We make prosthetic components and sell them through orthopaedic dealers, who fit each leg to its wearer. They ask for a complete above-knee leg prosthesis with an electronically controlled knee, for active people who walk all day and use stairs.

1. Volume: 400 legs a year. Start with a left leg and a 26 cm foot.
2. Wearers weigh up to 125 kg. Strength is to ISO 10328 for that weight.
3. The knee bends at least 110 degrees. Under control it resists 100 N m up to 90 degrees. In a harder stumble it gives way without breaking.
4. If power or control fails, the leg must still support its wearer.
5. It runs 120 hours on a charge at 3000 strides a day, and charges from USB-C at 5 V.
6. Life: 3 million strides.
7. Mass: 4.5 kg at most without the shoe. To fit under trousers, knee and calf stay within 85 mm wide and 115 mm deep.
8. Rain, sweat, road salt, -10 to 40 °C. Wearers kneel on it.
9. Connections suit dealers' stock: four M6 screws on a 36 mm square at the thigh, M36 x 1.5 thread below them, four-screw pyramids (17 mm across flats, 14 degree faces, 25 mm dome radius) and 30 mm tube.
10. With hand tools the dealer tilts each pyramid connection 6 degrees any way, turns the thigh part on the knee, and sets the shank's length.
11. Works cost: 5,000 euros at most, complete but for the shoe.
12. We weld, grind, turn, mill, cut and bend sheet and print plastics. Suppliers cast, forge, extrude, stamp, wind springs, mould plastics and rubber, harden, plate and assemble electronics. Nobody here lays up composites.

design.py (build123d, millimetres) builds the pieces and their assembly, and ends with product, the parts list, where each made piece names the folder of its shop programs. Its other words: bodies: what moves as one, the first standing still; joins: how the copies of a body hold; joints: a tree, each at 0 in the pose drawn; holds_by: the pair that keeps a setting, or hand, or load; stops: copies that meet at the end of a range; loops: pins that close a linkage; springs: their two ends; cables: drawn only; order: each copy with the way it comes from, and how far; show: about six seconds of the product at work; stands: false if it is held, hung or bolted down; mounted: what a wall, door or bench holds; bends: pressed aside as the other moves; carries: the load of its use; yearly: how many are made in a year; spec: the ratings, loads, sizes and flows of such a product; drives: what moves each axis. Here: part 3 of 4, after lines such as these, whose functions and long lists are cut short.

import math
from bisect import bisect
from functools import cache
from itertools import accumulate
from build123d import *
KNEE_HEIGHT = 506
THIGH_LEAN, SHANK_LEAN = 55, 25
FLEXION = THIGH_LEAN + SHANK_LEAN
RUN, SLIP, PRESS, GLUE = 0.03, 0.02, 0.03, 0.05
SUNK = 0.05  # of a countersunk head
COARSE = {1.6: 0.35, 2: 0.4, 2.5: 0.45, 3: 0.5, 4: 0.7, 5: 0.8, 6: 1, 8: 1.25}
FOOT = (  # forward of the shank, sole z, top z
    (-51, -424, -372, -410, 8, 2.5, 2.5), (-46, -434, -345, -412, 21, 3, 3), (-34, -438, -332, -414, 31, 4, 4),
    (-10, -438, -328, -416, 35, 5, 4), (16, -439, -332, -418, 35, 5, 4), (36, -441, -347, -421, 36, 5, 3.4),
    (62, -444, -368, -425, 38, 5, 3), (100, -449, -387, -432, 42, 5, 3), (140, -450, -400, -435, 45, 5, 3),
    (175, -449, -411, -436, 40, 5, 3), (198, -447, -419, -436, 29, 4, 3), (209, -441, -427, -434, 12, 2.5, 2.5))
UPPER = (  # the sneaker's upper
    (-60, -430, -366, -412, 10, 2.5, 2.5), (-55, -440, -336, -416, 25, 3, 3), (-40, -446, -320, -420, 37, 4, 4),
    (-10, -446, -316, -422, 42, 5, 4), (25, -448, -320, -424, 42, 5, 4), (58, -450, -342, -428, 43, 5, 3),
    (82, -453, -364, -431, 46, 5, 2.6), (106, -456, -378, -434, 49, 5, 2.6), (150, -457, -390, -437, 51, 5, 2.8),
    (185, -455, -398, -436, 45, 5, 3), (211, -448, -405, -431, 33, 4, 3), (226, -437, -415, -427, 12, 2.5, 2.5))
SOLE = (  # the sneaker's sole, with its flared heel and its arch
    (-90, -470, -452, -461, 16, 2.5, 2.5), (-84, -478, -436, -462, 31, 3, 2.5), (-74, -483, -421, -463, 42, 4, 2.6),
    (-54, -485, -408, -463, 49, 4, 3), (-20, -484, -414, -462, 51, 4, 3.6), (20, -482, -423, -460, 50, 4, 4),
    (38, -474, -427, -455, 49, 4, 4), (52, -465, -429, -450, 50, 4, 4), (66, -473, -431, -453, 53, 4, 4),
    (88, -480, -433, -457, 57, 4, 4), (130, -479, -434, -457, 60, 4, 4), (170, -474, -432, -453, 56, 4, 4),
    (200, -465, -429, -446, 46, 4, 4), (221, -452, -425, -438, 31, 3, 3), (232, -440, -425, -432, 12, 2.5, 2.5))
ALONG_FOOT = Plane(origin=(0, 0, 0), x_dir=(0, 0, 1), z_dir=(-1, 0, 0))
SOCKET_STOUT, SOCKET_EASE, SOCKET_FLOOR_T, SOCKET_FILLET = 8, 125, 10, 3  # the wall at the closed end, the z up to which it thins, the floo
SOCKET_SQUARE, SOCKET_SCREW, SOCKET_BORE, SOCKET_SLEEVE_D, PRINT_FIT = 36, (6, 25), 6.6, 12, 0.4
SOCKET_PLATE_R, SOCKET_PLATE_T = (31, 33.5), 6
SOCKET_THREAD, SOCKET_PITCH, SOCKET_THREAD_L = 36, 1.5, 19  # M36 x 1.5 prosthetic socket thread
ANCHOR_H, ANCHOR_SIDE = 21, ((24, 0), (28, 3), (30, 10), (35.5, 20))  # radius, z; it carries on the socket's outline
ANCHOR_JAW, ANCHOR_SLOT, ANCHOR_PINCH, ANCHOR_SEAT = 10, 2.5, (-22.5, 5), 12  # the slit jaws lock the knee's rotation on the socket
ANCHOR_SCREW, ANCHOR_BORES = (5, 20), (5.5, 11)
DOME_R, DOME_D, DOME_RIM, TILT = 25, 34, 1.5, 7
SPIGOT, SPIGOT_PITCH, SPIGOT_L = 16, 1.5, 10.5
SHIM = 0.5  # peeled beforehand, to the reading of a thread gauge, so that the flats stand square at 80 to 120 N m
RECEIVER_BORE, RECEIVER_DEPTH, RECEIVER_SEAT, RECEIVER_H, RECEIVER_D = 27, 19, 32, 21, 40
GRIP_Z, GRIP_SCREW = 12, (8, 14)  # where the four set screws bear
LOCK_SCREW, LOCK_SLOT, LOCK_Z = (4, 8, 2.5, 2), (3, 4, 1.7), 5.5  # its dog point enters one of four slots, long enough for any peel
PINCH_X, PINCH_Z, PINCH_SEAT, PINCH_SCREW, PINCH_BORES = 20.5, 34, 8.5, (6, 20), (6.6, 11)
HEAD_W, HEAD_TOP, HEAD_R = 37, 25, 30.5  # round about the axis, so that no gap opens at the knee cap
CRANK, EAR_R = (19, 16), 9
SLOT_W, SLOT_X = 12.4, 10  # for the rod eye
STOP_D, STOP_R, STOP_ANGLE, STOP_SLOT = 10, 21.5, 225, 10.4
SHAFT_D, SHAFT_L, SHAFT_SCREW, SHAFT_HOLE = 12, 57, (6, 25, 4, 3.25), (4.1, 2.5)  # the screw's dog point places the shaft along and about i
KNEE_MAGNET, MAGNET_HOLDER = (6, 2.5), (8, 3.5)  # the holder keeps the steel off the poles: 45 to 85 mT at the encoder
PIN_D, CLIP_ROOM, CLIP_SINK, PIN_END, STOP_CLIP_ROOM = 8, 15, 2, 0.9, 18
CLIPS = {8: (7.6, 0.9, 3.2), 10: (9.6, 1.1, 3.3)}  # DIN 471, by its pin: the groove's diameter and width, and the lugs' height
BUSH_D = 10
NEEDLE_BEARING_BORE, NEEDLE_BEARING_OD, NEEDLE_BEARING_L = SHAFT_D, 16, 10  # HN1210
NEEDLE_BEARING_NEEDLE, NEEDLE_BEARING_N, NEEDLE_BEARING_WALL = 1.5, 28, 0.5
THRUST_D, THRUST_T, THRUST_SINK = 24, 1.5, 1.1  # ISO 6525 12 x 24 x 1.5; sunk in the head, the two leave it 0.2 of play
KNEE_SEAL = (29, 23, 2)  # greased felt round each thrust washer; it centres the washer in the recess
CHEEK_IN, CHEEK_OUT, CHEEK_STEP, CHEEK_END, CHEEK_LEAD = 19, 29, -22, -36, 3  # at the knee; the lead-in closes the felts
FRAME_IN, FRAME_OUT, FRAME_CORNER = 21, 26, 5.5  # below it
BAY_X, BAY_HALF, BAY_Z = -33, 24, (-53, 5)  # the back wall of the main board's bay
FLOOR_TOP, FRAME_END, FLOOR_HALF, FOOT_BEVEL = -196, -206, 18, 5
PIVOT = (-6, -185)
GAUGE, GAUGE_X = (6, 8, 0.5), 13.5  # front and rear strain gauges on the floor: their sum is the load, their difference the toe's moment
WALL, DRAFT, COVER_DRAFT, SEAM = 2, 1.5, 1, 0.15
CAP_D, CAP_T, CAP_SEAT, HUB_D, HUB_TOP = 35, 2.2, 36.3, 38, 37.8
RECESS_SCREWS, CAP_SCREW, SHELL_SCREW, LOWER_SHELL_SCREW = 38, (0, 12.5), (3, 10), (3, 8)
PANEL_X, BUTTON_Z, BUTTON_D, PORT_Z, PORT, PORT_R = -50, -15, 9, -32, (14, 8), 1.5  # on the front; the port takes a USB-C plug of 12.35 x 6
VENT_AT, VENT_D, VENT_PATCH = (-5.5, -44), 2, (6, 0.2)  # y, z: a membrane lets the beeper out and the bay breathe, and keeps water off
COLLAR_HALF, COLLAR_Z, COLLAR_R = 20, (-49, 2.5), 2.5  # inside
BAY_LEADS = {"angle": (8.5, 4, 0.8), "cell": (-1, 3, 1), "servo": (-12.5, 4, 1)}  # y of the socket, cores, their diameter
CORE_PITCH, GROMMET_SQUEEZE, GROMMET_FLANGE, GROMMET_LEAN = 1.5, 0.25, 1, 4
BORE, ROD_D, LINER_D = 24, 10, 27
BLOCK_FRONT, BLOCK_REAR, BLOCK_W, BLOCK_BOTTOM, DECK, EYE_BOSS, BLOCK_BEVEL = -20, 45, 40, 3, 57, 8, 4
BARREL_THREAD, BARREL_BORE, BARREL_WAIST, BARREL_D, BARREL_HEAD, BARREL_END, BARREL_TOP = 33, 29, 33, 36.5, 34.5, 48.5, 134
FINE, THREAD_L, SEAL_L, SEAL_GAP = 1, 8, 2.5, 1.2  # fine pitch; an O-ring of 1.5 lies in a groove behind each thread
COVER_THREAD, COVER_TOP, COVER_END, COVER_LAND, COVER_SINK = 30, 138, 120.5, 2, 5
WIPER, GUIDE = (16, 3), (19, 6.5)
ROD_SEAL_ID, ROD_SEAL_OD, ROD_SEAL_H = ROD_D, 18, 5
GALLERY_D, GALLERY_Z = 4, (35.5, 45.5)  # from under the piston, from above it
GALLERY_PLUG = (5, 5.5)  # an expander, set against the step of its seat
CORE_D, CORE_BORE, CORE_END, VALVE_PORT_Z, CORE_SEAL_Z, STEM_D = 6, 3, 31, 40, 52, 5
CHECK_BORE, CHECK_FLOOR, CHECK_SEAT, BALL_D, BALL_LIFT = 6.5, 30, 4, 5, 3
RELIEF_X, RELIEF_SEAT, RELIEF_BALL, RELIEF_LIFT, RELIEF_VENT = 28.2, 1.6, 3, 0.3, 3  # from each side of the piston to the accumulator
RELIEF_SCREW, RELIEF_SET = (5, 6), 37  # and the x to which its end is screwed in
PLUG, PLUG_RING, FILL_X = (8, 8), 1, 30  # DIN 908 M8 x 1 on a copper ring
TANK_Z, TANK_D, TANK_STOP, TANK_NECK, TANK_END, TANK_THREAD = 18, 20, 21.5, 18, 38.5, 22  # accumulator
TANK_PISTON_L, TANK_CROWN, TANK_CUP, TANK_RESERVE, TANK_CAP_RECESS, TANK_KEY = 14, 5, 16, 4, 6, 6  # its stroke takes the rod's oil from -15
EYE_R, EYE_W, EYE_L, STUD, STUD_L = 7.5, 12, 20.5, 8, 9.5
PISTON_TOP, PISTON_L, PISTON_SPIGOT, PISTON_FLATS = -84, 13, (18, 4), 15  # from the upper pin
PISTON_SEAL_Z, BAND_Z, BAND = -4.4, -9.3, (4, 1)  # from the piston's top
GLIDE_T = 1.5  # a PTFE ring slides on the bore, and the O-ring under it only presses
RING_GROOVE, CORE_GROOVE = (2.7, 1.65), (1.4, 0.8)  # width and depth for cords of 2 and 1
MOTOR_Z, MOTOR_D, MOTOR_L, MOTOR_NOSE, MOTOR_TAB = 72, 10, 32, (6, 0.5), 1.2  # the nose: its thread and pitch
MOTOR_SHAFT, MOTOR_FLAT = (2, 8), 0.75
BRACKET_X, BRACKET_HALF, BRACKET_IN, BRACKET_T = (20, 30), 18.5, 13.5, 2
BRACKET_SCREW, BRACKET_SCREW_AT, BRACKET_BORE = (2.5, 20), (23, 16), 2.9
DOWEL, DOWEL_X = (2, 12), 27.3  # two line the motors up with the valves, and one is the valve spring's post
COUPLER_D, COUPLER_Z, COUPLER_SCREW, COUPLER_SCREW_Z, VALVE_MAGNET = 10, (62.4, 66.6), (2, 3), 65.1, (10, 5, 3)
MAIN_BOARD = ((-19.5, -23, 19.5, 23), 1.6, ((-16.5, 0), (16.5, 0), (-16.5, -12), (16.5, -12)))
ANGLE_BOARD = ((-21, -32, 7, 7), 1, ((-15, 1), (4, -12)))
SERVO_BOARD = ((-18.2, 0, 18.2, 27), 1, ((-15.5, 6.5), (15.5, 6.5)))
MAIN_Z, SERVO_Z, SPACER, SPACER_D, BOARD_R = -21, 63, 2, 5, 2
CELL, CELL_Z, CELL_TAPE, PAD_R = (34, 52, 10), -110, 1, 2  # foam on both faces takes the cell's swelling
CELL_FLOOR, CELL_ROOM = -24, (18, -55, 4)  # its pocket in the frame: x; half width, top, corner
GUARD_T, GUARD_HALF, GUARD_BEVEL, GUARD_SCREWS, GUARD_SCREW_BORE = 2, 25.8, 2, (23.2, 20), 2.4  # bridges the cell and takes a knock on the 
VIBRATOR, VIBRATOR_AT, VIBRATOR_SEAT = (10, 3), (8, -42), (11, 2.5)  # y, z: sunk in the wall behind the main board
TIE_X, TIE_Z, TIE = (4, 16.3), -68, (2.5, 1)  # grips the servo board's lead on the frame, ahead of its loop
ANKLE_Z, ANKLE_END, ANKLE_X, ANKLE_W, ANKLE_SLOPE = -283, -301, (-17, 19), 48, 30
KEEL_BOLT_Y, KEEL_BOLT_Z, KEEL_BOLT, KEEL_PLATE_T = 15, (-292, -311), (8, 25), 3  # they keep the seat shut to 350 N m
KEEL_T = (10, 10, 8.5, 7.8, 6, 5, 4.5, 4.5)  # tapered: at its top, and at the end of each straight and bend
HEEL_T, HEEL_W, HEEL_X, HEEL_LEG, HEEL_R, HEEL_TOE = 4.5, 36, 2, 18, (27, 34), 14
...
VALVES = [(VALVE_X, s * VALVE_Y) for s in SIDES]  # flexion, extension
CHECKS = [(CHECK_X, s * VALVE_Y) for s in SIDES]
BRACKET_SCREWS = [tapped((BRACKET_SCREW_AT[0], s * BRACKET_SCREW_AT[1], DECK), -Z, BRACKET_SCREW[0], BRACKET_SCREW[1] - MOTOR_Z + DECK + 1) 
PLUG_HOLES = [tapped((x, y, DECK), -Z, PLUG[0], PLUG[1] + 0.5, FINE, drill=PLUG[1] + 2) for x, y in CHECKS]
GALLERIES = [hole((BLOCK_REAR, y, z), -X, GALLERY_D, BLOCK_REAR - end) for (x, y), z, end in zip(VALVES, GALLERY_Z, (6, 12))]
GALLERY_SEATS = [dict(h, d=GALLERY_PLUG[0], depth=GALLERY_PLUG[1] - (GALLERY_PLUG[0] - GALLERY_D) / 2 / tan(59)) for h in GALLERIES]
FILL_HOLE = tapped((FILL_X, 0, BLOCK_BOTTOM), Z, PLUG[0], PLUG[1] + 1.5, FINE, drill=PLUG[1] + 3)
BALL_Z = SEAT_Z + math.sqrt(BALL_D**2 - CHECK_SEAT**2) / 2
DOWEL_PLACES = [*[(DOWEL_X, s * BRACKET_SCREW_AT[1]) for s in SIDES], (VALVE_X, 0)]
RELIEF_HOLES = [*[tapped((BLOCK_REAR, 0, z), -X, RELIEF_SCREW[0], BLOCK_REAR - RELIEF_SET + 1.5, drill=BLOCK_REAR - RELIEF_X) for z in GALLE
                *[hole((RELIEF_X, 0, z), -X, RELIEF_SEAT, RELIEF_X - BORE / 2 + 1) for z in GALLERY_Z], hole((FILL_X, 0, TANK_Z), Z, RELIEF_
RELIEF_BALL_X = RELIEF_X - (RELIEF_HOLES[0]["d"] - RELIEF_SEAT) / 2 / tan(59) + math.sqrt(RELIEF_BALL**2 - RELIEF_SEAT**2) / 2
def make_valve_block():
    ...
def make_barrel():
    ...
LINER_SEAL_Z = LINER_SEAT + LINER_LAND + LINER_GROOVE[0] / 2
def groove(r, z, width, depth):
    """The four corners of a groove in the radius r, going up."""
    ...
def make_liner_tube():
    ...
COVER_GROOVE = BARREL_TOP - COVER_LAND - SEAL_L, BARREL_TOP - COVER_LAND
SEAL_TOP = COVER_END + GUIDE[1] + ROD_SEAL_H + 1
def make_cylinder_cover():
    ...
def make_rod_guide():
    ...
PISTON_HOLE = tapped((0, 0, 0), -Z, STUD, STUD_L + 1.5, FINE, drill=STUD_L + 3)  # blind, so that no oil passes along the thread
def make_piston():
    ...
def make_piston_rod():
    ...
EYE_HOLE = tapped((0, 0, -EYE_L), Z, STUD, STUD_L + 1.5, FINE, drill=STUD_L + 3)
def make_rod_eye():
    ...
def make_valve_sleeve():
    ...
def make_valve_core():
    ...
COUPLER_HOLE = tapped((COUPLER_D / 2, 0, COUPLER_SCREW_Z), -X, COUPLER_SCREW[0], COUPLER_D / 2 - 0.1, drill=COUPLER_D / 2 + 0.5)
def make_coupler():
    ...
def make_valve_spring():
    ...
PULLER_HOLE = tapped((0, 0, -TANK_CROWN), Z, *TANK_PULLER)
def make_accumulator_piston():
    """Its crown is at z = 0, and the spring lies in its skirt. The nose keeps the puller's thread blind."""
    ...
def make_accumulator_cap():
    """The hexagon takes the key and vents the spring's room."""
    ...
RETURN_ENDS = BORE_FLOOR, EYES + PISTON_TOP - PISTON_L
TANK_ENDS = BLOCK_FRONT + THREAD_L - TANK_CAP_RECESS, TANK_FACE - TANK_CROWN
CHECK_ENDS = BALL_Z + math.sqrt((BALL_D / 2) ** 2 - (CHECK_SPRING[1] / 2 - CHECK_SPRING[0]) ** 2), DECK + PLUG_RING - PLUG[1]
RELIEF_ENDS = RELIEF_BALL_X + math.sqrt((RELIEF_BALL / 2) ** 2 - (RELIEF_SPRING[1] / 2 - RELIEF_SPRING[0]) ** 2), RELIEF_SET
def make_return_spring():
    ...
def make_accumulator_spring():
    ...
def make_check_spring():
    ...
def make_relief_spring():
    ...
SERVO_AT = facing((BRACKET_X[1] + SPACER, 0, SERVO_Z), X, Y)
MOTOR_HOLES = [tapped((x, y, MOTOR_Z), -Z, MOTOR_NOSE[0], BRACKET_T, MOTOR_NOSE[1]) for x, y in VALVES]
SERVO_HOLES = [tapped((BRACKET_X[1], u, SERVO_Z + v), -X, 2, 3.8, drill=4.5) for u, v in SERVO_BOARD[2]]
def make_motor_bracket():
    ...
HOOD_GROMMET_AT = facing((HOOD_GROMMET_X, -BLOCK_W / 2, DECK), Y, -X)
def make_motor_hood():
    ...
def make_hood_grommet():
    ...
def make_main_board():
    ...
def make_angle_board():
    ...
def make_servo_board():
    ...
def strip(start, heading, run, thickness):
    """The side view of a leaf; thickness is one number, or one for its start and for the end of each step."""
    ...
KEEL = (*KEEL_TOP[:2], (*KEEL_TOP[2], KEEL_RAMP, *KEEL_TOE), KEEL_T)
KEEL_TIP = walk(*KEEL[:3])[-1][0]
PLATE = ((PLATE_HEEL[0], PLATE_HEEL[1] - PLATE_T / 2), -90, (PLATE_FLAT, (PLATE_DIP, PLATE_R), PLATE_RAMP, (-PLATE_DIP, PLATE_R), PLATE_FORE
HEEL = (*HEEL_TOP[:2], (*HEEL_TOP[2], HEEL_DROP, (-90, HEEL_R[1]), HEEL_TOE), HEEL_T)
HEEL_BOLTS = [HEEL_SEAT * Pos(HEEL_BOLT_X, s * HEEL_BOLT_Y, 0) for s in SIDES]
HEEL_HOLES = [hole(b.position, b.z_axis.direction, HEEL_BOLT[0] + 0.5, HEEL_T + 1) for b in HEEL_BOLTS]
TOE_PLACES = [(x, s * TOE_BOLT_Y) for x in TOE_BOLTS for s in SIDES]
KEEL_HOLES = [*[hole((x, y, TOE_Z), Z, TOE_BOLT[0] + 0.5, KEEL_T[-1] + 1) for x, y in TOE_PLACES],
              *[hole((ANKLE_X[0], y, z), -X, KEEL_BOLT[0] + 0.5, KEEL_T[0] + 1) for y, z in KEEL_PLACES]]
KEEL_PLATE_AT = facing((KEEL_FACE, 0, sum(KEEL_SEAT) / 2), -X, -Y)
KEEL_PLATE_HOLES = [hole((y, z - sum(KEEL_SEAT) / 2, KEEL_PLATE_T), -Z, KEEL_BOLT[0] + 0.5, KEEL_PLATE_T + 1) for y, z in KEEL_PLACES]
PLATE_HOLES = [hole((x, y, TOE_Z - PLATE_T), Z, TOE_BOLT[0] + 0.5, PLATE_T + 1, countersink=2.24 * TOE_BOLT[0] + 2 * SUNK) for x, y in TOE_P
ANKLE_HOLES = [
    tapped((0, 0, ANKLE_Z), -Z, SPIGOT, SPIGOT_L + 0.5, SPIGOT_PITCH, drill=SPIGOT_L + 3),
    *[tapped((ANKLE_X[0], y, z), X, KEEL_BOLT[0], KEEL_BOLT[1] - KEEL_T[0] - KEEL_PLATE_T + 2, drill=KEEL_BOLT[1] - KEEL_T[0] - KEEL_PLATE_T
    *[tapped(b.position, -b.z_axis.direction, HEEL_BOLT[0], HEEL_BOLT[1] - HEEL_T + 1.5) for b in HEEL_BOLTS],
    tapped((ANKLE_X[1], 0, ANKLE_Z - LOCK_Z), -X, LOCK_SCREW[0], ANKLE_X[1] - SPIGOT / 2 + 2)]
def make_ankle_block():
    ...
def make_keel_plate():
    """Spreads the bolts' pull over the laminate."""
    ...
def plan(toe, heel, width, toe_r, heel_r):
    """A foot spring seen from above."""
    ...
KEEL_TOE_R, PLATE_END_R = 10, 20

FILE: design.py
def make_keel():
    with BuildPart() as keel:
        extrude(strip(*KEEL), ANKLE_W / 2, both=True)
        extrude(Plane.XY.offset(TOE_Z - 1) * plan(KEEL_TIP.X, 50, ANKLE_W, KEEL_TOE_R, 0), 200, dir=Z, mode=Mode.INTERSECT)
        add(drilled(KEEL_HOLES), mode=Mode.SUBTRACT)
    return keel.part


def make_heel_spring():
    with BuildPart() as spring:
        extrude(strip(*HEEL), HEEL_W / 2, both=True)
        add(drilled(HEEL_HOLES), mode=Mode.SUBTRACT)
    return spring.part


@cache
def plate_blank():
    with BuildPart() as plate:
        extrude(strip(*PLATE), PLATE_W / 2, both=True)
        extrude(Plane.XY.offset(TOE_Z - 10) * plan(PLATE_TOE, PLATE_HEEL[0], PLATE_W, PLATE_END_R, PLATE_END_R), 40, dir=Z, mode=Mode.INTERSECT)
    return plate.part


def make_sole_plate():
    with BuildPart() as plate:
        add(plate_blank())
        add(drilled(PLATE_HOLES), mode=Mode.SUBTRACT)
    return plate.part


def make_heel_wedge():
    """Fills the room between keel and heel spring, and holds the exchangeable bumper."""
    x, z = BUMPER_AT
    with BuildPart() as wedge:
        extrude(side_view((ANKLE_X[0], WEDGE_Z[0]), (ANKLE_X[0], WEDGE_Z[1]), (40, WEDGE_Z[1]), (40, WEDGE_Z[0])), HEEL_W / 2, both=True)
        add([prism(strip(*spring), -ANKLE_W, ANKLE_W) for spring in (KEEL, HEEL)], mode=Mode.SUBTRACT)
        add(wedge.solids().sort_by(SortBy.VOLUME)[-1], mode=Mode.REPLACE)
        add(rod((x, -HEEL_W, z), Y, BUMPER_D, 2 * HEEL_W), mode=Mode.SUBTRACT)
    return wedge.part


def make_heel_bumper():
    with BuildPart() as bumper:
        Cylinder(BUMPER_D / 2 + 0.25, HEEL_W + 2)
    return bumper.part


def last():
    return body(FOOT, at=ALONG_FOOT)


def make_foot_shell():
    with BuildPart() as shell:
        add(last())
        add(body(FOOT, FOOT_WALL, at=ALONG_FOOT), mode=Mode.SUBTRACT)
        add([slab(-100, 100, -60, 60, FOOT_TOP, FOOT_TOP + 50), plate_blank()], mode=Mode.SUBTRACT)
    return shell.part


# ---------------------------------------------------------------- sneaker
def across(*corners):
    return prism(side_view(*corners), -90, 90)


def make_shoe_upper():
    with BuildPart() as upper:
        add(body(UPPER, at=ALONG_FOOT))
        throat = prism(outline(*opening_at(-sum(LACES) / len(LACES), 0, 50, THROAT, 10)), -410, -330)
        vamp = prism(outline((-170, -30, 8), (-170, 30, 8), (-212, 16, 12), (-212, -16, 12)), -425, -380)
        sides = [across(*[(*c, 2) for c in corners]) for corners in PANELS]
        for mesh in (throat, vamp, *sides):
            add(mesh - body(UPPER, PANEL_DEPTH, at=ALONG_FOOT), mode=Mode.SUBTRACT)
        add(last(), mode=Mode.SUBTRACT)
        add(across(*COLLAR), mode=Mode.SUBTRACT)
    return upper.part


def make_shoe_midsole():
    with BuildPart() as midsole:
        add(body(SOLE, at=ALONG_FOOT, count=36))
        for corners in FLUTES:
            add(across(*corners) - body(SOLE, PANEL_DEPTH, at=ALONG_FOOT, count=36), mode=Mode.SUBTRACT)
        add(across(*TREAD), mode=Mode.SUBTRACT)
        add(body(UPPER, at=ALONG_FOOT), mode=Mode.SUBTRACT)
    return midsole.part


def make_shoe_outsole():
    with BuildPart() as outsole:
        add(body(SOLE, at=ALONG_FOOT, count=36))
        add(across(*TREAD), mode=Mode.INTERSECT)
        add([rod((-s, -90, row_at(SOLE, s)[1] - 1), Y, 8, 180) for s in (-52, -24, 4, 100, 126, 152, 178)], mode=Mode.SUBTRACT)  # flex grooves
    return outsole.part


def make_shoe_laces():
    on_top = lambda s, y: (-s, y, reach(UPPER, s, y, 1) + LACE_D / 2)
    with BuildPart() as laces:
        for s in LACES:
            with BuildLine() as way:
                ThreePointArc(on_top(s, -THROAT - 6), on_top(s, 0), on_top(s, THROAT + 6))
            with BuildSketch(way.line ^ 0):
                Circle(LACE_D / 2)
            sweep()
    return laces.part


# ---------------------------------------------------------------- bought parts
HEX_KEY = {1.6: 1.5, 2: 1.5, 2.5: 2, 3: 2.5, 4: 3, 5: 4, 6: 5, 8: 6}
SMALL_KEY = {2: 0.9, 3: 2, 4: 2, 5: 3, 6: 4, 8: 5}
CAP_HEAD = {2.5: 4.5, 5: 8.5, 6: 10}


@cache
def make_screw(standard, d, length):
    r, tip = d / 2, min(0.12 * d, 0.6)
    head, top, key, deep = {
        "ISO4762": ([(r, 0), (CAP_HEAD.get(d, 0) / 2, 0), (CAP_HEAD.get(d, 0) / 2, d, 0.08 * d)], d, HEX_KEY[d], 0.55 * d),
        "ISO7380": ([(r, 0), (0.75 * d + 1, 0), (0.75 * d + 1, 0.1 * d), (0.68 * d, 0.35 * d), (0.39 * d, 0.55 * d)], 0.55 * d, SMALL_KEY.get(d), 0.35 * d),
        "ISO7045": ([(r, 0), (d, 0), (d, 0.36 * d), (0.6 * d, 0.8 * d)], 0.8 * d, None, 0.5 * d),
        "ISO10642": ([(r, -0.62 * d), (1.12 * d, 0)], 0, SMALL_KEY.get(d), 0.4 * d),
        "ISO4026": ([(r, 0)], 0, d / 2, min(0.39 * length, 0.7 * d))}[standard]
    with BuildPart() as screw:
        revolve(half_section((0, -length), (r, -length, tip), *head, (0, top)), Axis.Z)
        with BuildSketch(Plane.XY.offset(top)):
            if key:
                RegularPolygon(key / 2, 6, major_radius=False)
            else:
                Rectangle(d, d / 4)
                Rectangle(d / 4, d)
        extrude(amount=-deep, mode=Mode.SUBTRACT)
    return screw.part


def make_dog_screw(d, length, dog_d, dog_l):
    with BuildPart() as screw:
        add(make_screw("ISO4026", d, length - dog_l))
        add(rod((0, 0, -length), Z, dog_d, dog_l))
    return screw.part


def make_toe_nut():
    with BuildPart() as nut:
        with BuildSketch():
            RegularPolygon(TOE_NUT[0] / 2, 6, major_radius=False)
            Circle(TOE_BOLT[0] / 2, mode=Mode.SUBTRACT)
        extrude(amount=TOE_NUT[1])
    return nut.part


def make_strain_gauge():
    """A foil bridge under its coat."""
    with BuildPart() as gauge:
        Box(*GAUGE, align=UPWARD)
    return gauge.part


def make_o_ring(bore, cord):
    with BuildPart() as ring:
        Torus((bore + cord) / 2, cord / 2)
    return ring.part


def make_ring(outer, inner, height):
    """Washers, shims, spacers, dowels, plain seals, magnets and the coin motor."""
    with BuildPart() as ring:
        revolve(half_section((inner / 2, 0), (outer / 2, 0), (outer / 2, height), (inner / 2, height)), Axis.Z)
    return ring.part


def make_ball(d):
    with BuildPart() as ball:
        Sphere(d / 2)
    return ball.part


def make_gallery_plug():
    r, length = GALLERY_PLUG[0] / 2 + 0.045, GALLERY_PLUG[1]  # it goes in loose, against the step, and its ball is driven in; drawn as expanded
    with BuildPart() as plug:
        revolve(half_section((0, -length), (GALLERY_D / 2, -length), (r, -GALLERY_SEATS[0]["depth"] + 0.03), (r, 0), (1.7, 0), (1.7, -1), (0, -0.5)), Axis.Z)
    return plug.part


def make_screw_plug():
    r, length = PLUG[0] / 2, PLUG[1]
    with BuildPart() as plug:
        revolve(half_section((0, -length), (r, -length, 0.7), (r, -1.5), (r - 0.8, -1.5), (r - 0.8, 0), (6, 0), (6, 3, 0.5), (0, 3)), Axis.Z)
        with BuildSketch(Plane.XY.offset(3)):
            RegularPolygon(2, 6, major_radius=False)
        extrude(amount=-4, mode=Mode.SUBTRACT)
    return plug.part


def make_bush(length):
    with BuildPart() as bush:
        revolve(half_section((PIN_D / 2, 0, 0.2), (BUSH_D / 2, 0, 0.3), (BUSH_D / 2, length, 0.3), (PIN_D / 2, length, 0.2)), Axis.Z)
        with Locations((0, -BUSH_D / 2, 0)):
            Box(0.18, BUSH_D, 3 * length, mode=Mode.SUBTRACT)  # the joint
    return bush.part

def make_needle_bearing_cup():
    with BuildPart() as cup:
        Cylinder(NEEDLE_BEARING_OD / 2, NEEDLE_BEARING_L)
        fillet(cup.edges().filter_by(GeomType.CIRCLE), 0.8 * NEEDLE_BEARING_WALL)  # drawn and rolled over
        Cylinder(NEEDLE_BEARING_OD / 2 - NEEDLE_BEARING_WALL, NEEDLE_BEARING_L - 2 * NEEDLE_BEARING_WALL, mode=Mode.SUBTRACT)
        Cylinder(NEEDLE_BEARING_BORE / 2 + 0.2 * NEEDLE_BEARING_NEEDLE, NEEDLE_BEARING_L, mode=Mode.SUBTRACT)  # the lips keep the needles in
    return Pos(0, 0, NEEDLE_BEARING_L / 2) * cup.part


def make_needle_bearing_needles():
    middle, room = (NEEDLE_BEARING_BORE + NEEDLE_BEARING_NEEDLE) / 2, NEEDLE_BEARING_L - 2 * NEEDLE_BEARING_WALL
    with BuildPart() as needles:
        Cylinder(middle + 0.25 * NEEDLE_BEARING_NEEDLE, room - 0.2)  # the grease that holds the full row
        Cylinder(middle - 0.2 * NEEDLE_BEARING_NEEDLE, room, mode=Mode.SUBTRACT)
        with PolarLocations(middle, NEEDLE_BEARING_N):
            Cylinder(NEEDLE_BEARING_NEEDLE / 2 - 0.01, room - 0.4 * NEEDLE_BEARING_NEEDLE - 0.6)
    return Pos(0, 0, NEEDLE_BEARING_L / 2) * needles.part


def make_circlip(d):
    (floor, slot_w, lug), gap, wide = CLIPS[d], 0.23 * d, 0.3 * d
    inner, across = floor / 2, (gap + wide) / 2
    with BuildPart() as ring:
        with BuildSketch():
            with Locations((0, 0.037 * d)):
                Circle(inner + 0.147 * d)
            with Locations((-across, -0.6 * inner), (across, -0.6 * inner)):
                Rectangle(wide, inner + lug, align=(Align.CENTER, Align.MAX))
            Circle(inner + lug, mode=Mode.INTERSECT)
            Circle(inner, mode=Mode.SUBTRACT)
            Rectangle(gap, inner + 2 * lug, align=(Align.CENTER, Align.MAX), mode=Mode.SUBTRACT)
            with Locations(*[(s * across, -inner - 0.43 * lug) for s in SIDES]):
                Circle(wide / 4, mode=Mode.SUBTRACT)  # for the pliers
        extrude(amount=slot_w - 0.1)
    return ring.part


def make_rod_seal_seal():
    r, w = ROD_SEAL_ID / 2, (ROD_SEAL_OD - ROD_SEAL_ID) / 2
    m = r + w / 2
    with BuildPart() as seal:
        with BuildSketch(Plane.XZ):
            with BuildLine():  # heel, outer lip, the open U, inner lip; the flanks stand back behind the lips
                Polyline((m, 0.55 * ROD_SEAL_H), (m - 0.2 * w, ROD_SEAL_H), (r + 0.12 * w, ROD_SEAL_H), (r, 0.82 * ROD_SEAL_H), (r + 0.05 * w, 0.4 * ROD_SEAL_H), (r + 0.02 * w, 0.06 * ROD_SEAL_H), (r + 0.07 * w, 0),
                         (r + 0.93 * w, 0), (r + 0.98 * w, 0.06 * ROD_SEAL_H), (r + 0.95 * w, 0.4 * ROD_SEAL_H), (r + w, 0.82 * ROD_SEAL_H), (r + 0.88 * w, ROD_SEAL_H), (m + 0.2 * w, ROD_SEAL_H), (m, 0.55 * ROD_SEAL_H))
            make_face()
            fillet(vertices().sort_by(lambda v: abs(v.X - m) + abs(v.Z - 0.55 * ROD_SEAL_H))[0], 0.1 * w)
        revolve(axis=Axis.Z)
    return seal.part


def make_wiper():
    r, out, h = ROD_D / 2, WIPER[0] / 2, WIPER[1]
    with BuildPart() as wiper:
        revolve(half_section((r + 0.8, 0), (out + 0.1, 0, 0.3), (out + 0.1, h), (r + 1.2, h), (r + 0.3, h + 1.2), (r - 0.15, h + 1.2), (r - 0.15, h + 0.6)), Axis.Z)
    return wiper.part


def make_guide_band():
    with BuildPart() as band:
        add(make_ring(BORE - RUN, BORE - 2 * BAND[1], BAND[0] - 0.1))
        add(slab(0, BORE, -0.5, 0.5, 0, BAND[0]), mode=Mode.SUBTRACT)  # the split
    return band.part


def make_gearmotor():
    """The gearbox's front is at z = 0, and its threaded nose and the shaft point to +z."""
    r, nose, bore, seam = MOTOR_D / 2, MOTOR_NOSE[0] / 2, MOTOR_SHAFT[0] / 2 + RUN, -MOTOR_L / 2
    with BuildPart() as motor:
        revolve(half_section(
            (0, -MOTOR_L), (r, -MOTOR_L, 0.3), *groove(r, seam, 0.4, 0.2), (r, 0, 0.2), (nose, 0), (nose, BRACKET_T, 0.3), (bore, BRACKET_T), (bore, -nose), (0, -nose)), Axis.Z)
        with Locations(*[(s * MOTOR_D / 4, 0, -MOTOR_L) for s in SIDES]):
            Box(0.4, 1.2, MOTOR_TAB, align=DOWNWARD)  # terminals
    return motor.part


def make_gearmotor_shaft():
    d, length = MOTOR_SHAFT
    with BuildPart() as shaft:
        revolve(half_section((0, -MOTOR_NOSE[0] / 2), (d / 2, -MOTOR_NOSE[0] / 2), (d / 2, length, 0.2), (0, length)), Axis.Z)
        add(slab(-d, d, MOTOR_FLAT, d, length / 2, length), mode=Mode.SUBTRACT)
    return shaft.part


def make_cell():
    """A pouch cell with its protection board and thermistor under tape at +y."""
    w, length, t = CELL
    with BuildPart() as cell:
        Box(w, length - 4, t, align=(Align.CENTER, Align.MIN, Align.MIN))
        fillet(cell.edges().filter_by(Axis.Y), 0.3 * t)
        add(slab(1 - w / 2, w / 2 - 1, length - 4, length, 1, t - 1))
    return cell.part


def make_cable_tie():
    """Drawn tight round the rear bar of the lateral cheek and the lead on it; its head lies in the cheek's window."""
    (front, rear), (wide, thick) = TIE_X, TIE
    loop = sum(TIE_X) / 2, -(FRAME_IN + FRAME_OUT + 1) / 2, (rear - front) / 2, (FRAME_OUT + 1 - FRAME_IN) / 2
    with BuildPart() as tie:
        extrude(outline(*opening_at(*loop[:2], loop[2] + thick, loop[3] + thick, thick)), wide / 2, both=True)
        extrude(outline(*opening_at(*loop, 0)), wide, both=True, mode=Mode.SUBTRACT)
        add(slab(front - 4, front - thick / 2, -FRAME_OUT, -FRAME_IN - 0.5, -2.2, 2.2))
    return tie.part


def make_cell_pad():
    with BuildPart() as pad:
        with BuildSketch():
            with Locations((0, CELL[1] / 2)):
                RectangleRounded(CELL[0] + 1, CELL[1] + 1, PAD_R)
        extrude(amount=CELL_TAPE)
    return pad.part


# ---------------------------------------------------------------- where the links lie
KNEE = Pos(0, 0, KNEE_HEIGHT)
thigh = KNEE * Rot(0, THIGH_LEAN, 0)
shank = KNEE * Rot(0, -SHANK_LEAN, 0)
damper = shank * Pos(PIVOT[0], 0, PIVOT[1]) * Rot(0, ROCK, 0)
plunger = damper * Pos(0, 0, EYES)
tank = damper * facing((TANK_FACE, 0, TANK_Z), X)
upper_joint, lower_joint, foot_joint = thigh * Pos(0, 0, HEAD_TOP + SHIM), shank * Pos(0, 0, FRAME_END - SHIM) * Rot(180, 0, 0), shank * Pos(0, 0, ANKLE_Z + SHIM)
anchor, socket_plate = thigh * Pos(0, 0, SOCKET_END - ANCHOR_H), thigh * Pos(0, 0, SOCKET_FLOOR)
clamp_seat = lower_joint * Rot(0, 0, -90)  # its lug lies on the medial side, where walking bends the pylon least
valves = [damper * Pos(x, y, 0) for x, y in VALVES]
checks = [damper * Pos(x, y, 0) for x, y in CHECKS]
motors = [v * facing((0, 0, MOTOR_Z), -Z, Y) for v in valves]
ports = [c * Pos(0, 0, DECK) for c in checks] + [damper * facing(FILL_HOLE["at"], -Z)]
main_board, angle_board, servo_board = shank * MAIN_AT, shank * ANGLE_AT, damper * SERVO_AT
cell_seat, guard, keel_plate = shank * facing((CELL_FLOOR, 0, CELL_Z), -X, -Y), shank * GUARD_AT, shank * KEEL_PLATE_AT
relief_valves = [damper * facing((0, 0, z), X) for z in GALLERY_Z]
lock = SPIGOT / 2 - LOCK_SLOT[2] + LOCK_SCREW[1]
thrust = [thigh * facing((0, s * (HEAD_W / 2 - THRUST_SINK), 0), Y * s) for s in SIDES]

if __name__ == "__main__":
    pyramid, grip_screw, lock_screw = make_pyramid(), make_screw("ISO4026", *GRIP_SCREW), make_dog_screw(*LOCK_SCREW)
    cup, needles, thrust_washer = make_needle_bearing_cup(), make_needle_bearing_needles(), make_ring(THRUST_D, SHAFT_D + 0.2, THRUST_T)
    circlip, lower_bush, gallery_plug, side_cap = make_circlip(PIN_D), make_bush(10), make_gallery_plug(), make_side_cap()
    sleeve, core, core_ring, coupler = make_valve_sleeve(), make_valve_core(), make_o_ring(4.2, 1), make_coupler()
    gearmotor, gearmotor_shaft, valve_magnet = make_gearmotor(), make_gearmotor_shaft(), make_ring(*VALVE_MAGNET)
    ball, check_spring, screw_plug, copper_ring = make_ball(BALL_D), make_check_spring(), make_screw_plug(), make_ring(11.5, 8.2, PLUG_RING)
    relief_ball, relief_spring = make_ball(RELIEF_BALL), make_relief_spring()
    spacer, board_screw = make_ring(SPACER_D, 2.2, SPACER), make_screw("ISO7045", 2, 6)
    shim, knee_seal, dowel, gauge = make_ring(DOME_D, SPIGOT + 0.2, SHIM), make_ring(*KNEE_SEAL), make_ring(DOWEL[0], 0, DOWEL[1]), make_strain_gauge()
    toe_washer, toe_nut, cell_pad = make_ring(*TOE_WASHER), make_toe_nut(), make_cell_pad()
    stop_bumper, stop_circlip, socket_sleeve = make_stop_bumper(), make_circlip(STOP_D), make_ring(SOCKET_SLEEVE_D, SOCKET_BORE, SOCKET_FLOOR_T)
    assembly = Compound(children=[
        thigh * make_socket(),  # Socket-1
        thigh * make_gel_liner(),  # Gel liner-1
        thigh * SUCTION * make_suction_valve(),  # Suction valve-1
        thigh * make_distal_cup(),  # Distal cup-1
        *[thigh * Pos(x, y, SOCKET_END) * socket_sleeve for x, y in SOCKET_PLACES],  # Socket sleeve
        socket_plate * make_socket_plate(),  # Socket plate-1
        *[socket_plate * Pos(x, y, SOCKET_PLATE_T - SUNK) * make_screw("ISO10642", *SOCKET_SCREW) for x, y in SOCKET_PLACES],  # Socket screw
        anchor * make_socket_anchor(),  # Socket anchor-1
        anchor * facing((ANCHOR_PINCH[0], -ANCHOR_SEAT, ANCHOR_PINCH[1]), -Y) * make_screw("ISO4762", *ANCHOR_SCREW),  # Anchor screw-1
        upper_joint * make_socket_adapter(),  # Socket adapter-1
        *[joint * pyramid for joint in (upper_joint, lower_joint, foot_joint)],  # Pyramid
        *[joint * g * Pos(0, 0, GRIP_SCREW[1]) * grip_screw for joint in (upper_joint, lower_joint, foot_joint) for g in GRIPS],  # Alignment screw
        *[joint * Pos(0, 0, -SHIM) * shim for joint in (upper_joint, lower_joint, foot_joint)],  # Pyramid shim
        *[joint * facing(out * lock - Z * (SHIM + LOCK_Z), out) * lock_screw for joint, out in ((upper_joint, -Y), (lower_joint, X), (foot_joint, X))],  # Lock screw
        thigh * make_knee_head(),  # Knee head-1
        *[thigh * facing((p.X, s * (SLOT_W + RUN) / 2, p.Y), Y * s) * stop_bumper for _, p in STOP_NECKS for s in SIDES],  # Stop bumper
        thigh * facing((0, 0, 0), Y, X) * make_knee_shaft(),  # Knee shaft-1
        thigh * facing((-SHAFT_FLOOR - SHAFT_SCREW[1], 0, 0), -X) * make_dog_screw(*SHAFT_SCREW),  # Shaft screw-1
        thigh * facing((0, SHAFT_L / 2 - MAGNET_HOLDER[1], 0), Y) * make_magnet_holder(),  # Magnet holder-1
        thigh * facing((0, SHAFT_L / 2 - KNEE_MAGNET[1], 0), Y) * make_ring(KNEE_MAGNET[0], 0, KNEE_MAGNET[1]),  # Knee magnet-1
        *[seat * thrust_washer for seat in thrust],  # Thrust washer
        *[seat * knee_seal for seat in thrust],  # Knee seal
        *[shank * facing((0, s * CHEEK_IN, 0), Y * s) * cup for s in SIDES],  # Needle cup
        *[shank * facing((0, s * CHEEK_IN, 0), Y * s) * needles for s in SIDES],  # Needles
        thigh * facing((CRANK[0], 0, CRANK[1]), Y) * make_upper_pin(),  # Upper pin-1
        shank * facing((PIVOT[0], 0, PIVOT[1]), Y) * make_lower_pin(),  # Lower pin-1
        *[thigh * facing((CRANK[0], s * (UPPER_SPAN / 2 + 0.05), CRANK[1]), Y * s, X * s) * circlip for s in SIDES],  # Circlip
        *[shank * facing((PIVOT[0], s * (LOWER_SPAN / 2 + 0.05), PIVOT[1]), Y * s, X * -s) * circlip for s in SIDES],  # Circlip
        shank * make_frame(),  # Frame-1
        shank * facing((STOP_AT.X, 0, STOP_AT.Y), Y) * make_stop_pin(),  # Stop pin-1
        *[shank * facing((STOP_AT.X, s * (LOWER_SPAN / 2 + 0.05), STOP_AT.Y), Y * s, X * -s) * stop_circlip for s in SIDES],  # Stop circlip
        *[shank * Pos(s * GAUGE_X, 0, FLOOR_TOP) * gauge for s in SIDES],  # Strain gauge
        damper * make_valve_block(),  # Valve block-1
        *[damper * facing((0, s * (FRAME_IN - 0.2), 0), Y * -s) * lower_bush for s in SIDES],  # Lower bush
        *[damper * facing(g["at"], X) * gallery_plug for g in GALLERIES],  # Gallery plug
        *[v * sleeve for v in valves],  # Valve sleeve
        *[v * core for v in valves],  # Valve core
        *[v * Pos(0, 0, CORE_SEAL_Z) * core_ring for v in valves],  # Core O-ring
        *[c * Pos(0, 0, BALL_Z) * ball for c in checks],  # Check ball
        *[c * Pos(0, 0, CHECK_ENDS[0]) * check_spring for c in checks],  # Check spring
        *[r * Pos(0, 0, RELIEF_BALL_X) * relief_ball for r in relief_valves],  # Relief ball
        *[r * Pos(0, 0, RELIEF_ENDS[0]) * relief_spring for r in relief_valves],  # Relief spring
        *[r * Pos(0, 0, RELIEF_SET + RELIEF_SCREW[1]) * make_screw("ISO4026", *RELIEF_SCREW) for r in relief_valves],  # Relief screw
        *[p * copper_ring for p in ports],  # Copper ring
        *[p * Pos(0, 0, PLUG_RING) * screw_plug for p in ports],  # Screw plug
        tank * make_accumulator_piston(),  # Accumulator piston-1
        tank * Pos(0, 0, -TANK_CROWN / 2) * make_o_ring(16, 2),  # Accumulator O-ring-1
        damper * facing((TANK_ENDS[0], 0, TANK_Z), X) * make_accumulator_spring(),  # Accumulator spring-1
        damper * facing((BLOCK_FRONT, 0, TANK_Z), X) * make_accumulator_cap(),  # Accumulator cap-1
        damper * make_barrel(),  # Barrel-1
        damper * Pos(0, 0, DECK - SEAL_L / 2) * make_o_ring(31, 1.5),  # Barrel O-ring-1
        damper * make_liner_tube(),  # Liner tube-1
        damper * Pos(0, 0, LINER_SEAL_Z) * make_o_ring(26, 1.5),  # Liner O-ring-1
        damper * Pos(0, 0, RETURN_ENDS[0]) * make_return_spring(),  # Return spring-1
        damper * make_cylinder_cover(),  # Cylinder cover-1
        damper * Pos(0, 0, sum(COVER_GROOVE) / 2) * make_o_ring(28, 1.5),  # Cover O-ring-1
        damper * Pos(0, 0, COVER_END) * make_rod_guide(),  # Rod guide-1
        damper * facing((0, 0, SEAL_TOP), -Z) * make_rod_seal_seal(),  # Rod seal-1
        damper * Pos(0, 0, COVER_TOP - WIPER[1]) * make_wiper(),  # Wiper-1
        plunger * make_piston_rod(),  # Piston rod-1
        plunger * Pos(0, 0, PISTON_TOP) * make_piston(),  # Piston-1
        plunger * Pos(0, 0, PISTON_TOP + PISTON_SEAL_Z) * make_o_ring(17, 2),  # Piston O-ring-1
        plunger * Pos(0, 0, PISTON_TOP + PISTON_SEAL_Z - RING_GROOVE[0] / 2 + 0.05) * make_ring(BORE + RUN, BORE - 2 * GLIDE_T, RING_GROOVE[0] - 0.1),  # Glide ring-1
        plunger * Pos(0, 0, PISTON_TOP + BAND_Z - BAND[0] / 2 + 0.05) * make_guide_band(),  # Guide band-1
        plunger * make_rod_eye(),  # Rod eye-1
        plunger * facing((0, -EYE_W / 2, 0), Y, Z) * make_bush(EYE_W),  # Eye bush-1
        *[damper * Pos(x, y, DECK - DOWEL[1] / 2) * dowel for x, y in DOWEL_PLACES],  # Dowel
        damper * make_motor_bracket(),  # Motor bracket-1
        *[damper * Pos(*h["at"][:2], MOTOR_Z) * make_screw("ISO4762", *BRACKET_SCREW) for h in BRACKET_SCREWS],  # Bracket screw
        *[m * gearmotor for m in motors],  # Gearmotor
        *[m * gearmotor_shaft for m in motors],  # Gearmotor shaft
        valves[0] * make_valve_spring(),  # Valve spring-1
        *[v * coupler for v in valves],  # Coupler
        *[v * Pos(0, 0, COUPLER_Z[1]) * valve_magnet for v in valves],  # Valve magnet
        *[v * facing((MOTOR_FLAT + COUPLER_SCREW[1], 0, COUPLER_SCREW_Z), X) * make_screw("ISO4026", *COUPLER_SCREW) for v in valves],  # Coupler screw
        damper * Pos(0, 0, DECK) * make_motor_hood(),  # Motor hood-1
        damper * HOOD_GROMMET_AT * make_hood_grommet(),  # Hood grommet-1
        shank * facing((BAY_X, 0, 0), -X, -Y) * make_bay_gasket(),  # Bay gasket-1
        shank * BAY_GROMMET_AT * make_bay_grommet(),  # Bay grommet-1
        main_board * make_main_board(),  # Main board-1
        *[main_board * Pos(u, v, -SPACER) * spacer for u, v in MAIN_BOARD[2]],  # Spacer
        *[main_board * Pos(u, v, MAIN_BOARD[1]) * board_screw for u, v in MAIN_BOARD[2]],  # Board screw
        angle_board * make_angle_board(),  # Angle board-1
        *[angle_board * Pos(u, v, ANGLE_BOARD[1]) * spacer for u, v in ANGLE_BOARD[2]],  # Spacer
        *[angle_board * facing((u, v, 0), -Z) * board_screw for u, v in ANGLE_BOARD[2]],  # Board screw
        *[cell_seat * Pos(0, 0, z) * cell_pad for z in (0, CELL_TAPE + CELL[2])],  # Cell pad
        cell_seat * Pos(0, 0, CELL_TAPE) * make_cell(),  # Cell-1
        guard * make_cell_guard(),  # Cell guard-1
        *[guard * Pos(u, v, GUARD_T) * board_screw for u, v in GUARD_PLACES],  # Board screw
        servo_board * make_servo_board(),  # Servo board-1
        *[servo_board * Pos(u, v, -SPACER) * spacer for u, v in SERVO_BOARD[2]],  # Spacer
        *[servo_board * Pos(u, v, SERVO_BOARD[1]) * board_screw for u, v in SERVO_BOARD[2]],  # Board screw
        shank * facing((BAY_X + VIBRATOR_SEAT[1], *VIBRATOR_AT), -X) * make_ring(VIBRATOR[0], 0, VIBRATOR[1]),  # Vibration motor-1
        shank * Pos(0, 0, TIE_Z) * make_cable_tie(),  # Cable tie-1
        shank * make_medial_shell(),  # Medial shell-1
        shank * make_lateral_shell(),  # Lateral shell-1
        *[shank * facing((p.X, s * p.Y, p.Z), Y * s) * make_screw("ISO10642", *SHELL_SCREW) for s in SIDES for p in SHELL_SCREWS[::2]],  # Shell screw
        *[shank * facing((p.X, s * p.Y, p.Z), Y * s) * make_screw("ISO10642", *LOWER_SHELL_SCREW) for s in SIDES for p in SHELL_SCREWS[1:2]],  # Lower shell screw
        *[shank * facing((0, s * CAP_SEAT, 0), Y * s) * side_cap for s in SIDES],  # Side cap
        shank * make_knee_cap(),  # Knee cap-1
        shank * facing((PANEL_X + WALL, 0, BUTTON_Z), -X) * make_button(),  # Button-1
        shank * facing((PANEL_X, 0, PORT_Z), -X, Y) * make_port_plug(),  # Port plug-1
        shank * facing((PANEL_X + WALL, *VENT_AT), X) * make_ring(VENT_PATCH[0], 0, VENT_PATCH[1]),  # Acoustic vent-1
        shank * make_rear_cover(),  # Rear cover-1
        clamp_seat * make_tube_clamp(),  # Tube clamp-1
        clamp_seat * facing((PINCH_X, -PINCH_SEAT, PINCH_Z), -Y) * make_screw("ISO4762", *PINCH_SCREW),  # Pinch screw-1
        shank * Pos(0, 0, PYLON_END) * make_pylon(),  # Pylon-1
        foot_joint * make_end_adapter(),  # End adapter-1
        shank * make_ankle_block(),  # Ankle block-1
        shank * make_keel(),  # Keel-1
        keel_plate * make_keel_plate(),  # Keel plate-1
        *[keel_plate * Pos(h["at"]) * make_screw("ISO7380", *KEEL_BOLT) for h in KEEL_PLATE_HOLES],  # Keel bolt
        shank * make_heel_spring(),  # Heel spring-1
        *[shank * b * Pos(0, 0, HEEL_T) * make_screw("ISO7380", *HEEL_BOLT) for b in HEEL_BOLTS],  # Heel bolt
        shank * make_sole_plate(),  # Sole plate-1
        *[shank * facing((x, y, TOE_Z - PLATE_T + SUNK), -Z) * make_screw("ISO10642", *TOE_BOLT) for x, y in TOE_PLACES],  # Toe bolt
        *[shank * Pos(x, y, TOE_Z + KEEL_T[-1]) * toe_washer for x, y in TOE_PLACES],  # Toe washer
        *[shank * Pos(x, y, TOE_Z + KEEL_T[-1] + TOE_WASHER[2]) * toe_nut for x, y in TOE_PLACES],  # Toe nut
        shank * make_heel_wedge(),  # Heel wedge-1
        shank * facing((BUMPER_AT[0], 0, BUMPER_AT[1]), Y) * make_heel_bumper(),  # Heel bumper-1
        shank * make_foot_shell(),  # Foot shell-1
        shank * make_shoe_upper(),  # Shoe upper-1
        shank * make_shoe_midsole(),  # Shoe midsole-1
        shank * make_shoe_outsole(),  # Shoe outsole-1
        shank * make_shoe_laces(),  # Shoe laces-1
    ])


# ---------------------------------------------------------------- the product
def at(place, x=0, y=0, z=0):
    return [round(v, 3) for v in (place * Pos(x, y, z)).position]


def way(place, x=0, y=0, z=0):
    return [round(v, 5) for v in ((place * Pos(x, y, z)).position - place.position).normalized()]


def copies(name, *numbers):
    return [f"{name}-{n}" for n in numbers]


def ones(*names):
    return [f"{name}-1" for name in names]


def put(names, place=None, *direction, travel=40, **more):
    names = [names] if isinstance(names, str) else names
    return {"put": names, **({"from": way(place, *direction), "travel": travel} if place else {}), **more}


def slid(name, place, *moves):
    return {"put": [name], "path": [[round(Vector(move).length * v, 3) for v in way(place, *move)] for move in moves]}


def group(name, *steps):
    return {"group": name, "steps": list(steps)}


def made(name, material, finish, **more):
    return {name: {"folder": name.lower().replace(" ", "_"), "material": material, "finish": finish, **more}}


def bought(name, what, material=None, finish=None, grams=None, **more):
    given = {"material": material, "finish": finish, "grams": grams}
    return {name: {"bought": what, **{k: v for k, v in given.items() if v}, **more}}


def screws(material, finish, *kinds):
    return {name: {"bought": size, "material": material, "finish": finish} for name, size in kinds}


def thread(male, d, pitch, start, end):
    return {"male": male, "d": d, "pitch": pitch, "from": list(start), "to": list(end)}


def axial(male, d, pitch, z0, z1):
    return thread(male, d, pitch, (0, 0, z0), (0, 0, z1))


def threads_of(*holes):
    return [thread(False, h["tap"], h["pitch"], h["at"], Vector(h["at"]) + Vector(h["along"]) * h["tap_depth"]) for h in holes]


def dog_screw(name, sizes, grams):
    d, length, _, dog_l = sizes
    return bought(name, f"set screw with dog point ISO 4028 M{d} x {length}", "alloy steel 45H", "zinc steel", grams, threads=[axial(True, d, COARSE[d], 0, dog_l - length)])


def from_bay(name, *colours):
    """For each core of a lead: its place in the row, its diameter and colour, and its way from the main board out through the grommet."""
    middle, count, d = BAY_LEADS[name]
    heights = MAIN_Z + MAIN_BOARD[0][1], COLLAR_Z[0] + GROMMET_FLANGE, COLLAR_Z[0] - WALL - GROMMET_FLANGE / 2
    return [(k, d, colour, [(*S, (BAY_CORE_X, middle + k * CORE_PITCH, z), (0, 0, -1)) for z in heights]) for k, colour in zip(side_by_side(0, count, 1), colours)]


def lead(d, finish, *points):
    return {"d": d, "finish": finish, "through": [[name, at(place, *p), way(place, *heading)] for name, place, p, heading in points]}


def grips(first, joint):
    return [put(f"Alignment screw-{first + k}", joint * g, 0, 0, 1, travel=20) for k, g in enumerate(GRIPS)]


def stride(flexion, flexion_valve, extension_valve, seconds):
    move = {"knee": flexion - FLEXION, "accumulator": round(TANK_FACE - tank_face(flexion), 2), "flexion valve": flexion_valve, "extension valve": extension_valve}
    return {"move": move, "seconds": seconds}


AL = "aluminium 7075-T6"
TOUGH = "stainless steel 420"  # tempered to 34 HRC, for what carries the wearer
HARD = "stainless steel 420"  # 55 HRC
TITANIUM = "titanium grade 5"  # bears the lasting spread of four set screws at 15 N m, in sweat and road salt too
HARD_RUBBER = "rubber NBR, 90 Shore A"  # the full pressure does not squeeze it into the gaps
SOFT_RUBBER = "rubber NBR, 50 Shore A"  # it seals only the accumulator's pressure, and lets the valve spring turn the core
BLACK, SHELL, COVER, STEEL = "#16171c anodised aluminium", "#343942 plastic", "#25282e plastic", "#676c76 steel"
RED, DARK, YELLOW, GREY = (f"{colour} plastic" for colour in ("red", "black", "yellow", "grey"))
GEARMOTOR = "precision coreless gear motor 10 x 32, precious-metal brushes, 3 V, 5 ohm, closed planetary gearbox 64:1, 1000 h"  # 3 million strides run it for 300 h
NEEDLE = "drawn cup needle bearing HN1210, full complement, 12 x 16 x 10"
LEAVES, CARBON = "carbon foot spring set, size 26, for 125 kg", ("carbon fibre laminate", "#141519 plastic")
SHOE = "sneaker, left, size 42"  # the wearer's own
S, D = ("shank", shank), ("cylinder", damper)

product = {
    "name": "Above-knee prosthesis with a microprocessor knee",
    "yearly": 400,
    "pieces": {
        **made("Socket", "PA12", "#121319 plastic"),
        **made("Distal cup", "foam", "black rubber"),
        **made("Socket anchor", AL, BLACK, threads=[axial(False, SOCKET_THREAD, SOCKET_PITCH, 0, ANCHOR_H), *threads_of(*ANCHOR_THROUGH, *ANCHOR_HOLES[2:], ANCHOR_PINCH_HOLE)]),
        **made("Socket plate", "aluminium 6061-T6", "anodised aluminium"),
        **made("Socket adapter", TOUGH, STEEL, threads=[axial(True, SOCKET_THREAD, SOCKET_PITCH, RECEIVER_H + 3, RECEIVER_H + SOCKET_THREAD_L), *threads_of(*grip_holes(RECEIVER_D))]),

        **made("Pyramid", TOUGH, STEEL, threads=[axial(True, SPIGOT, SPIGOT_PITCH, -SPIGOT_L, -SEAL_L)]),
        **made("Knee head", AL, "#5a5f69 anodised aluminium", threads=threads_of(HEAD_SPIGOT, *HEAD_HOLES)),
        **made("Knee shaft", "bearing steel 100Cr6", "bright steel"),
        **made("Magnet holder", "aluminium 6061-T6", "aluminium"),
        **made("Upper pin", HARD, "stainless steel"),
        **made("Lower pin", HARD, "stainless steel"),
        **made("Frame", AL, BLACK, threads=threads_of(*FRAME_HOLES, *ANGLE_HOLES)),
        **made("Stop pin", HARD, "stainless steel"),
        **made("Stop bumper", "TPU", "black rubber"),
        **made("Valve block", AL, "aluminium", threads=[
            axial(False, BARREL_THREAD, FINE, DECK - SEAL_L, DECK - SEAL_L - THREAD_L),
            thread(False, TANK_THREAD, FINE, (BLOCK_FRONT, 0, TANK_Z), (BLOCK_FRONT + THREAD_L + 1.5, 0, TANK_Z)), *threads_of(*PLUG_HOLES, *BRACKET_SCREWS, FILL_HOLE, *RELIEF_HOLES[:2])]),
        **made("Barrel", AL, "aluminium", threads=[axial(True, BARREL_THREAD, FINE, BARREL_END, DECK - SEAL_L), axial(False, COVER_THREAD, FINE, BARREL_TOP - COVER_SINK, BARREL_TOP - COVER_SINK - THREAD_L)]),
        **made("Liner tube", "alloy steel 42CrMo4", "bright steel"),
        **made("Cylinder cover", AL, "aluminium", threads=[axial(True, COVER_THREAD, FINE, COVER_GROOVE[0] - THREAD_L + 1, COVER_GROOVE[0])]),
        **made("Rod guide", "phosphor bronze", "bronze"),
        **made("Piston", AL, "aluminium", threads=threads_of(PISTON_HOLE)),
        **made("Piston rod", "alloy steel 42CrMo4", "chrome", threads=[axial(True, STUD, FINE, PISTON_TOP - 1.5, PISTON_TOP - STUD_L), axial(True, STUD, FINE, 1.5 - EYE_L, STUD_L - EYE_L)]),
        **made("Rod eye", "alloy steel 42CrMo4", "nickel", threads=threads_of(EYE_HOLE)),
        **made("Valve sleeve", HARD, "stainless steel"),
        **made("Valve core", HARD, "stainless steel"),
        **made("Coupler", "stainless steel 303", "stainless steel", threads=threads_of(COUPLER_HOLE)),
        **made("Accumulator piston", AL, "aluminium", threads=threads_of(PULLER_HOLE)),
        **made("Accumulator cap", AL, "aluminium", threads=[axial(True, TANK_THREAD, FINE, 1.5, THREAD_L)]),
        **made("Return spring", "spring steel", "steel"),
        **made("Accumulator spring", "stainless spring steel 301", "stainless steel"),
        **made("Check spring", "stainless spring steel 301", "stainless steel"),
        **made("Relief spring", "spring steel", "steel"),
        **made("Valve spring", "spring steel", "steel"),
        **made("Motor bracket", "aluminium 6061-T6", "aluminium", threads=threads_of(*MOTOR_HOLES, *SERVO_HOLES)),
        **made("Motor hood", "PC-ABS", "black plastic"),
        **made("Hood grommet", "rubber NBR", "black rubber"),
        **made("Bay grommet", "rubber NBR", "black rubber"),
        **made("Bay gasket", "foam", "black rubber"),  # closed cells, self-adhesive
        **made("Main board", "FR4", "green"),
        **made("Angle board", "FR4", "green"),
        **made("Servo board", "FR4", "green"),
        **made("Cell pad", "foam", "black rubber"),
        **made("Cell guard", AL, BLACK),
        **made("Medial shell", "PC-ABS", SHELL),
        **made("Lateral shell", "PC-ABS", SHELL),
        **made("Knee cap", "PA6-GF30", COVER),
        **made("Rear cover", "PC-ABS", COVER),
        **made("Side cap", "aluminium 6061-T6", BLACK),
        **made("Button", "silicone", "clear"),  # the lamp shines through it
        **made("Port plug", "silicone", "black rubber"),
        **made("Tube clamp", TITANIUM, "#343942 anodised titanium"),
        **made("Pylon", AL, BLACK),
        **made("End adapter", TOUGH, "#4d525c steel"),
        **made("Ankle block", AL, BLACK, threads=threads_of(*ANKLE_HOLES)),
        **made("Keel plate", AL, BLACK),
        **made("Heel wedge", "foam", "black rubber"),
        **made("Heel bumper", "rubber NR", "#2c3f78 rubber"),
        **bought("Keel", LEAVES, *CARBON, 132),
        **bought("Heel spring", LEAVES, *CARBON, 42),
        **bought("Sole plate", LEAVES, *CARBON, 69),
        **bought("Gel liner", "silicone seal-in liner with three sealing lips, transfemoral, 3 mm", "silicone", "#8d9096 rubber", 300),
        **bought("Suction valve", "one-way suction socket valve, 12 mm", "acetal", "black plastic", 3),
        **bought("Foot shell", "prosthetic foot shell, left, size 26", "foam", "#d6a886 rubber", 200),
        **bought("Shoe upper", SHOE, "fabric", "#9b9f94 fabric", 130, prop=True),
        **bought("Shoe midsole", SHOE, "foam", "#c4c5b0 rubber", 130, prop=True),
        **bought("Shoe outsole", SHOE, "rubber", "#4b4438 rubber", 130, prop=True),
        **bought("Shoe laces", SHOE, "fabric", "#6c6f62 fabric", 5, prop=True),
        **bought("Needle cup", NEEDLE, "case-hardened sheet steel", "bright steel", 2.5),
        **bought("Needles", NEEDLE, "bearing steel 100Cr6", "bright steel", 3),
        **bought("Thrust washer", "thrust washer 12 x 24 x 1.5, bronze and PTFE", "bronze", "bronze", 3.9),
        **bought("Knee seal", "felt sealing ring 23 x 29 x 2, greased", "felt", "grey fabric", 0.2),
        **bought("Pyramid shim", "laminated peel shim 16 x 34 x 0.5, layers of 0.025", "stainless steel", "stainless steel", 2.7),
        **bought("Lower bush", "wrapped composite bush 8 x 10 x 10", "mild steel strip with sintered bronze and PTFE lining", "tin-plated steel", 2.1),
        **bought("Eye bush", "wrapped composite bush 8 x 10 x 12", "mild steel strip with sintered bronze and PTFE lining", "tin-plated steel", 2.5),
        **bought("Circlip", "shaft circlip DIN 471 8 x 0.8, groove 7.6 x 0.9", "stainless spring steel", "stainless steel", 0.24, flexible=True),
        **bought("Stop circlip", "shaft circlip DIN 471 10 x 1, groove 9.6 x 1.1", "stainless spring steel", "stainless steel", 0.4, flexible=True),
        **bought("Gallery plug", "expander sealing plug 5 x 5.5, 350 bar", "stainless steel", "stainless steel", 0.7),
        **bought("Screw plug", "screw plug DIN908 M8x1, stainless, hexagon socket 4", "stainless steel", "stainless steel", 5.1, threads=[axial(True, PLUG[0], FINE, -1.5, -PLUG[1])]),
        **bought("Copper ring", "flat sealing ring DIN 7603 8 x 11.5 x 1, copper, for M8", "copper, annealed", "copper", 0.45),
        **bought("Check ball", f"BALL {BALL_D}"),
        **bought("Relief ball", f"BALL {RELIEF_BALL}"),
        **bought("Dowel", "ISO2338 2x12"),
        **bought("Core O-ring", "ORING 4.2x1", SOFT_RUBBER),
        **bought("Accumulator O-ring", "ORING 16x2", "rubber NBR"),
        **bought("Piston O-ring", "ORING 17x2", "rubber NBR"),
        **bought("Glide ring", "piston glide ring 24 x 21 x 2.6, bronze-filled PTFE, 400 bar", "PTFE", "#7a5a34 plastic", 0.85, flexible=True),
        **bought("Liner O-ring", "ORING 26x1.5", HARD_RUBBER),
        **bought("Cover O-ring", "ORING 28x1.5", HARD_RUBBER),
        **bought("Barrel O-ring", "ORING 31x1.5", HARD_RUBBER),
        **bought("Rod seal", "hydraulic rod seal 10 x 18 x 5, polyurethane u-cup, 400 bar", "polyurethane 93 shore a", "blue", 0.84),
        **bought("Wiper", "rod wiper 10 x 16 x 3", "rubber NBR", "black rubber", 0.5),  # its steel case takes the press fit
        **bought("Guide band", "split piston guide ring 24 x 22 x 4", "PTFE", "#7a5a34 plastic", 0.8, flexible=True),
        **bought("Gearmotor", GEARMOTOR, "steel", "nickel", 13.7, threads=[axial(True, *MOTOR_NOSE, 0, BRACKET_T)]),
        **bought("Gearmotor shaft", GEARMOTOR, "steel", "steel", 0.26),
        **bought("Valve magnet", "ring magnet 10 x 5 x 3, magnetised across, neodymium", "neodymium magnet", "nickel", 1.3),
        **bought("Knee magnet", "MAGNET 6x2.5"),  # magnetised across
        **bought("Cell", "rechargeable lithium-ion pouch cell 103450, 3.7 V, 2 Ah, with protection board and thermistor", "cell in aluminium foil", "aluminium", 35),
        **bought("Vibration motor", "coin vibration motor 1030, 3 V 0.2 W", "steel", "zinc steel", 1),
        **bought("Strain gauge", "foil strain gauge, full bridge, 5 kOhm, 8 x 6", "polyimide", "#b8762c plastic", 0.03),
        **bought("Spacer", "round spacer M2 x 2, bore 2.2, outside 5, aluminium", "aluminium", "aluminium", 0.09),
        **bought("Socket sleeve", "round spacer M6 x 10, bore 6.6, outside 12, aluminium", "aluminium", "aluminium", 2.1),
        **bought("Acoustic vent", "self-adhesive acoustic vent 6 x 0.2, waterproof membrane on fabric mesh", "fabric", "black fabric", 0.004),
        **bought("Cable tie", "cable tie 2.5 x 100, nylon", "nylon", "black plastic", 0.2),
        # Screws and threaded pieces are set with thread locker, which also seals the relief screws. The socket's plate, sleeves and screws are
        # bedded airtight in epoxy, and the adapter's thread is dry
        **dog_screw("Lock screw", LOCK_SCREW, 0.5),
        **dog_screw("Shaft screw", SHAFT_SCREW, 4),
        **screws("alloy steel 45H", "zinc steel", ("Alignment screw", "ISO4026 M8x14"), ("Relief screw", "ISO4026 M5x6")),
        **screws("alloy steel 10.9", "zinc steel", ("Pinch screw", "ISO4762 M6x20")),
        **screws("alloy steel 10.9", "black zinc steel", ("Keel bolt", "ISO7380 M8x25"), ("Heel bolt", "ISO7380 M5x12"), ("Toe bolt", "ISO10642 M5x16"),
                 ("Socket screw", "ISO10642 M6x25"), ("Anchor screw", "ISO4762 M5x20")),
        **screws("steel", "black zinc steel", ("Toe washer", "ISO7089 M5"), ("Toe nut", "ISO4032 M5")),
        **screws("stainless steel A2", "blackened steel", ("Shell screw", "ISO10642 M3x10"), ("Lower shell screw", "ISO10642 M3x8")),
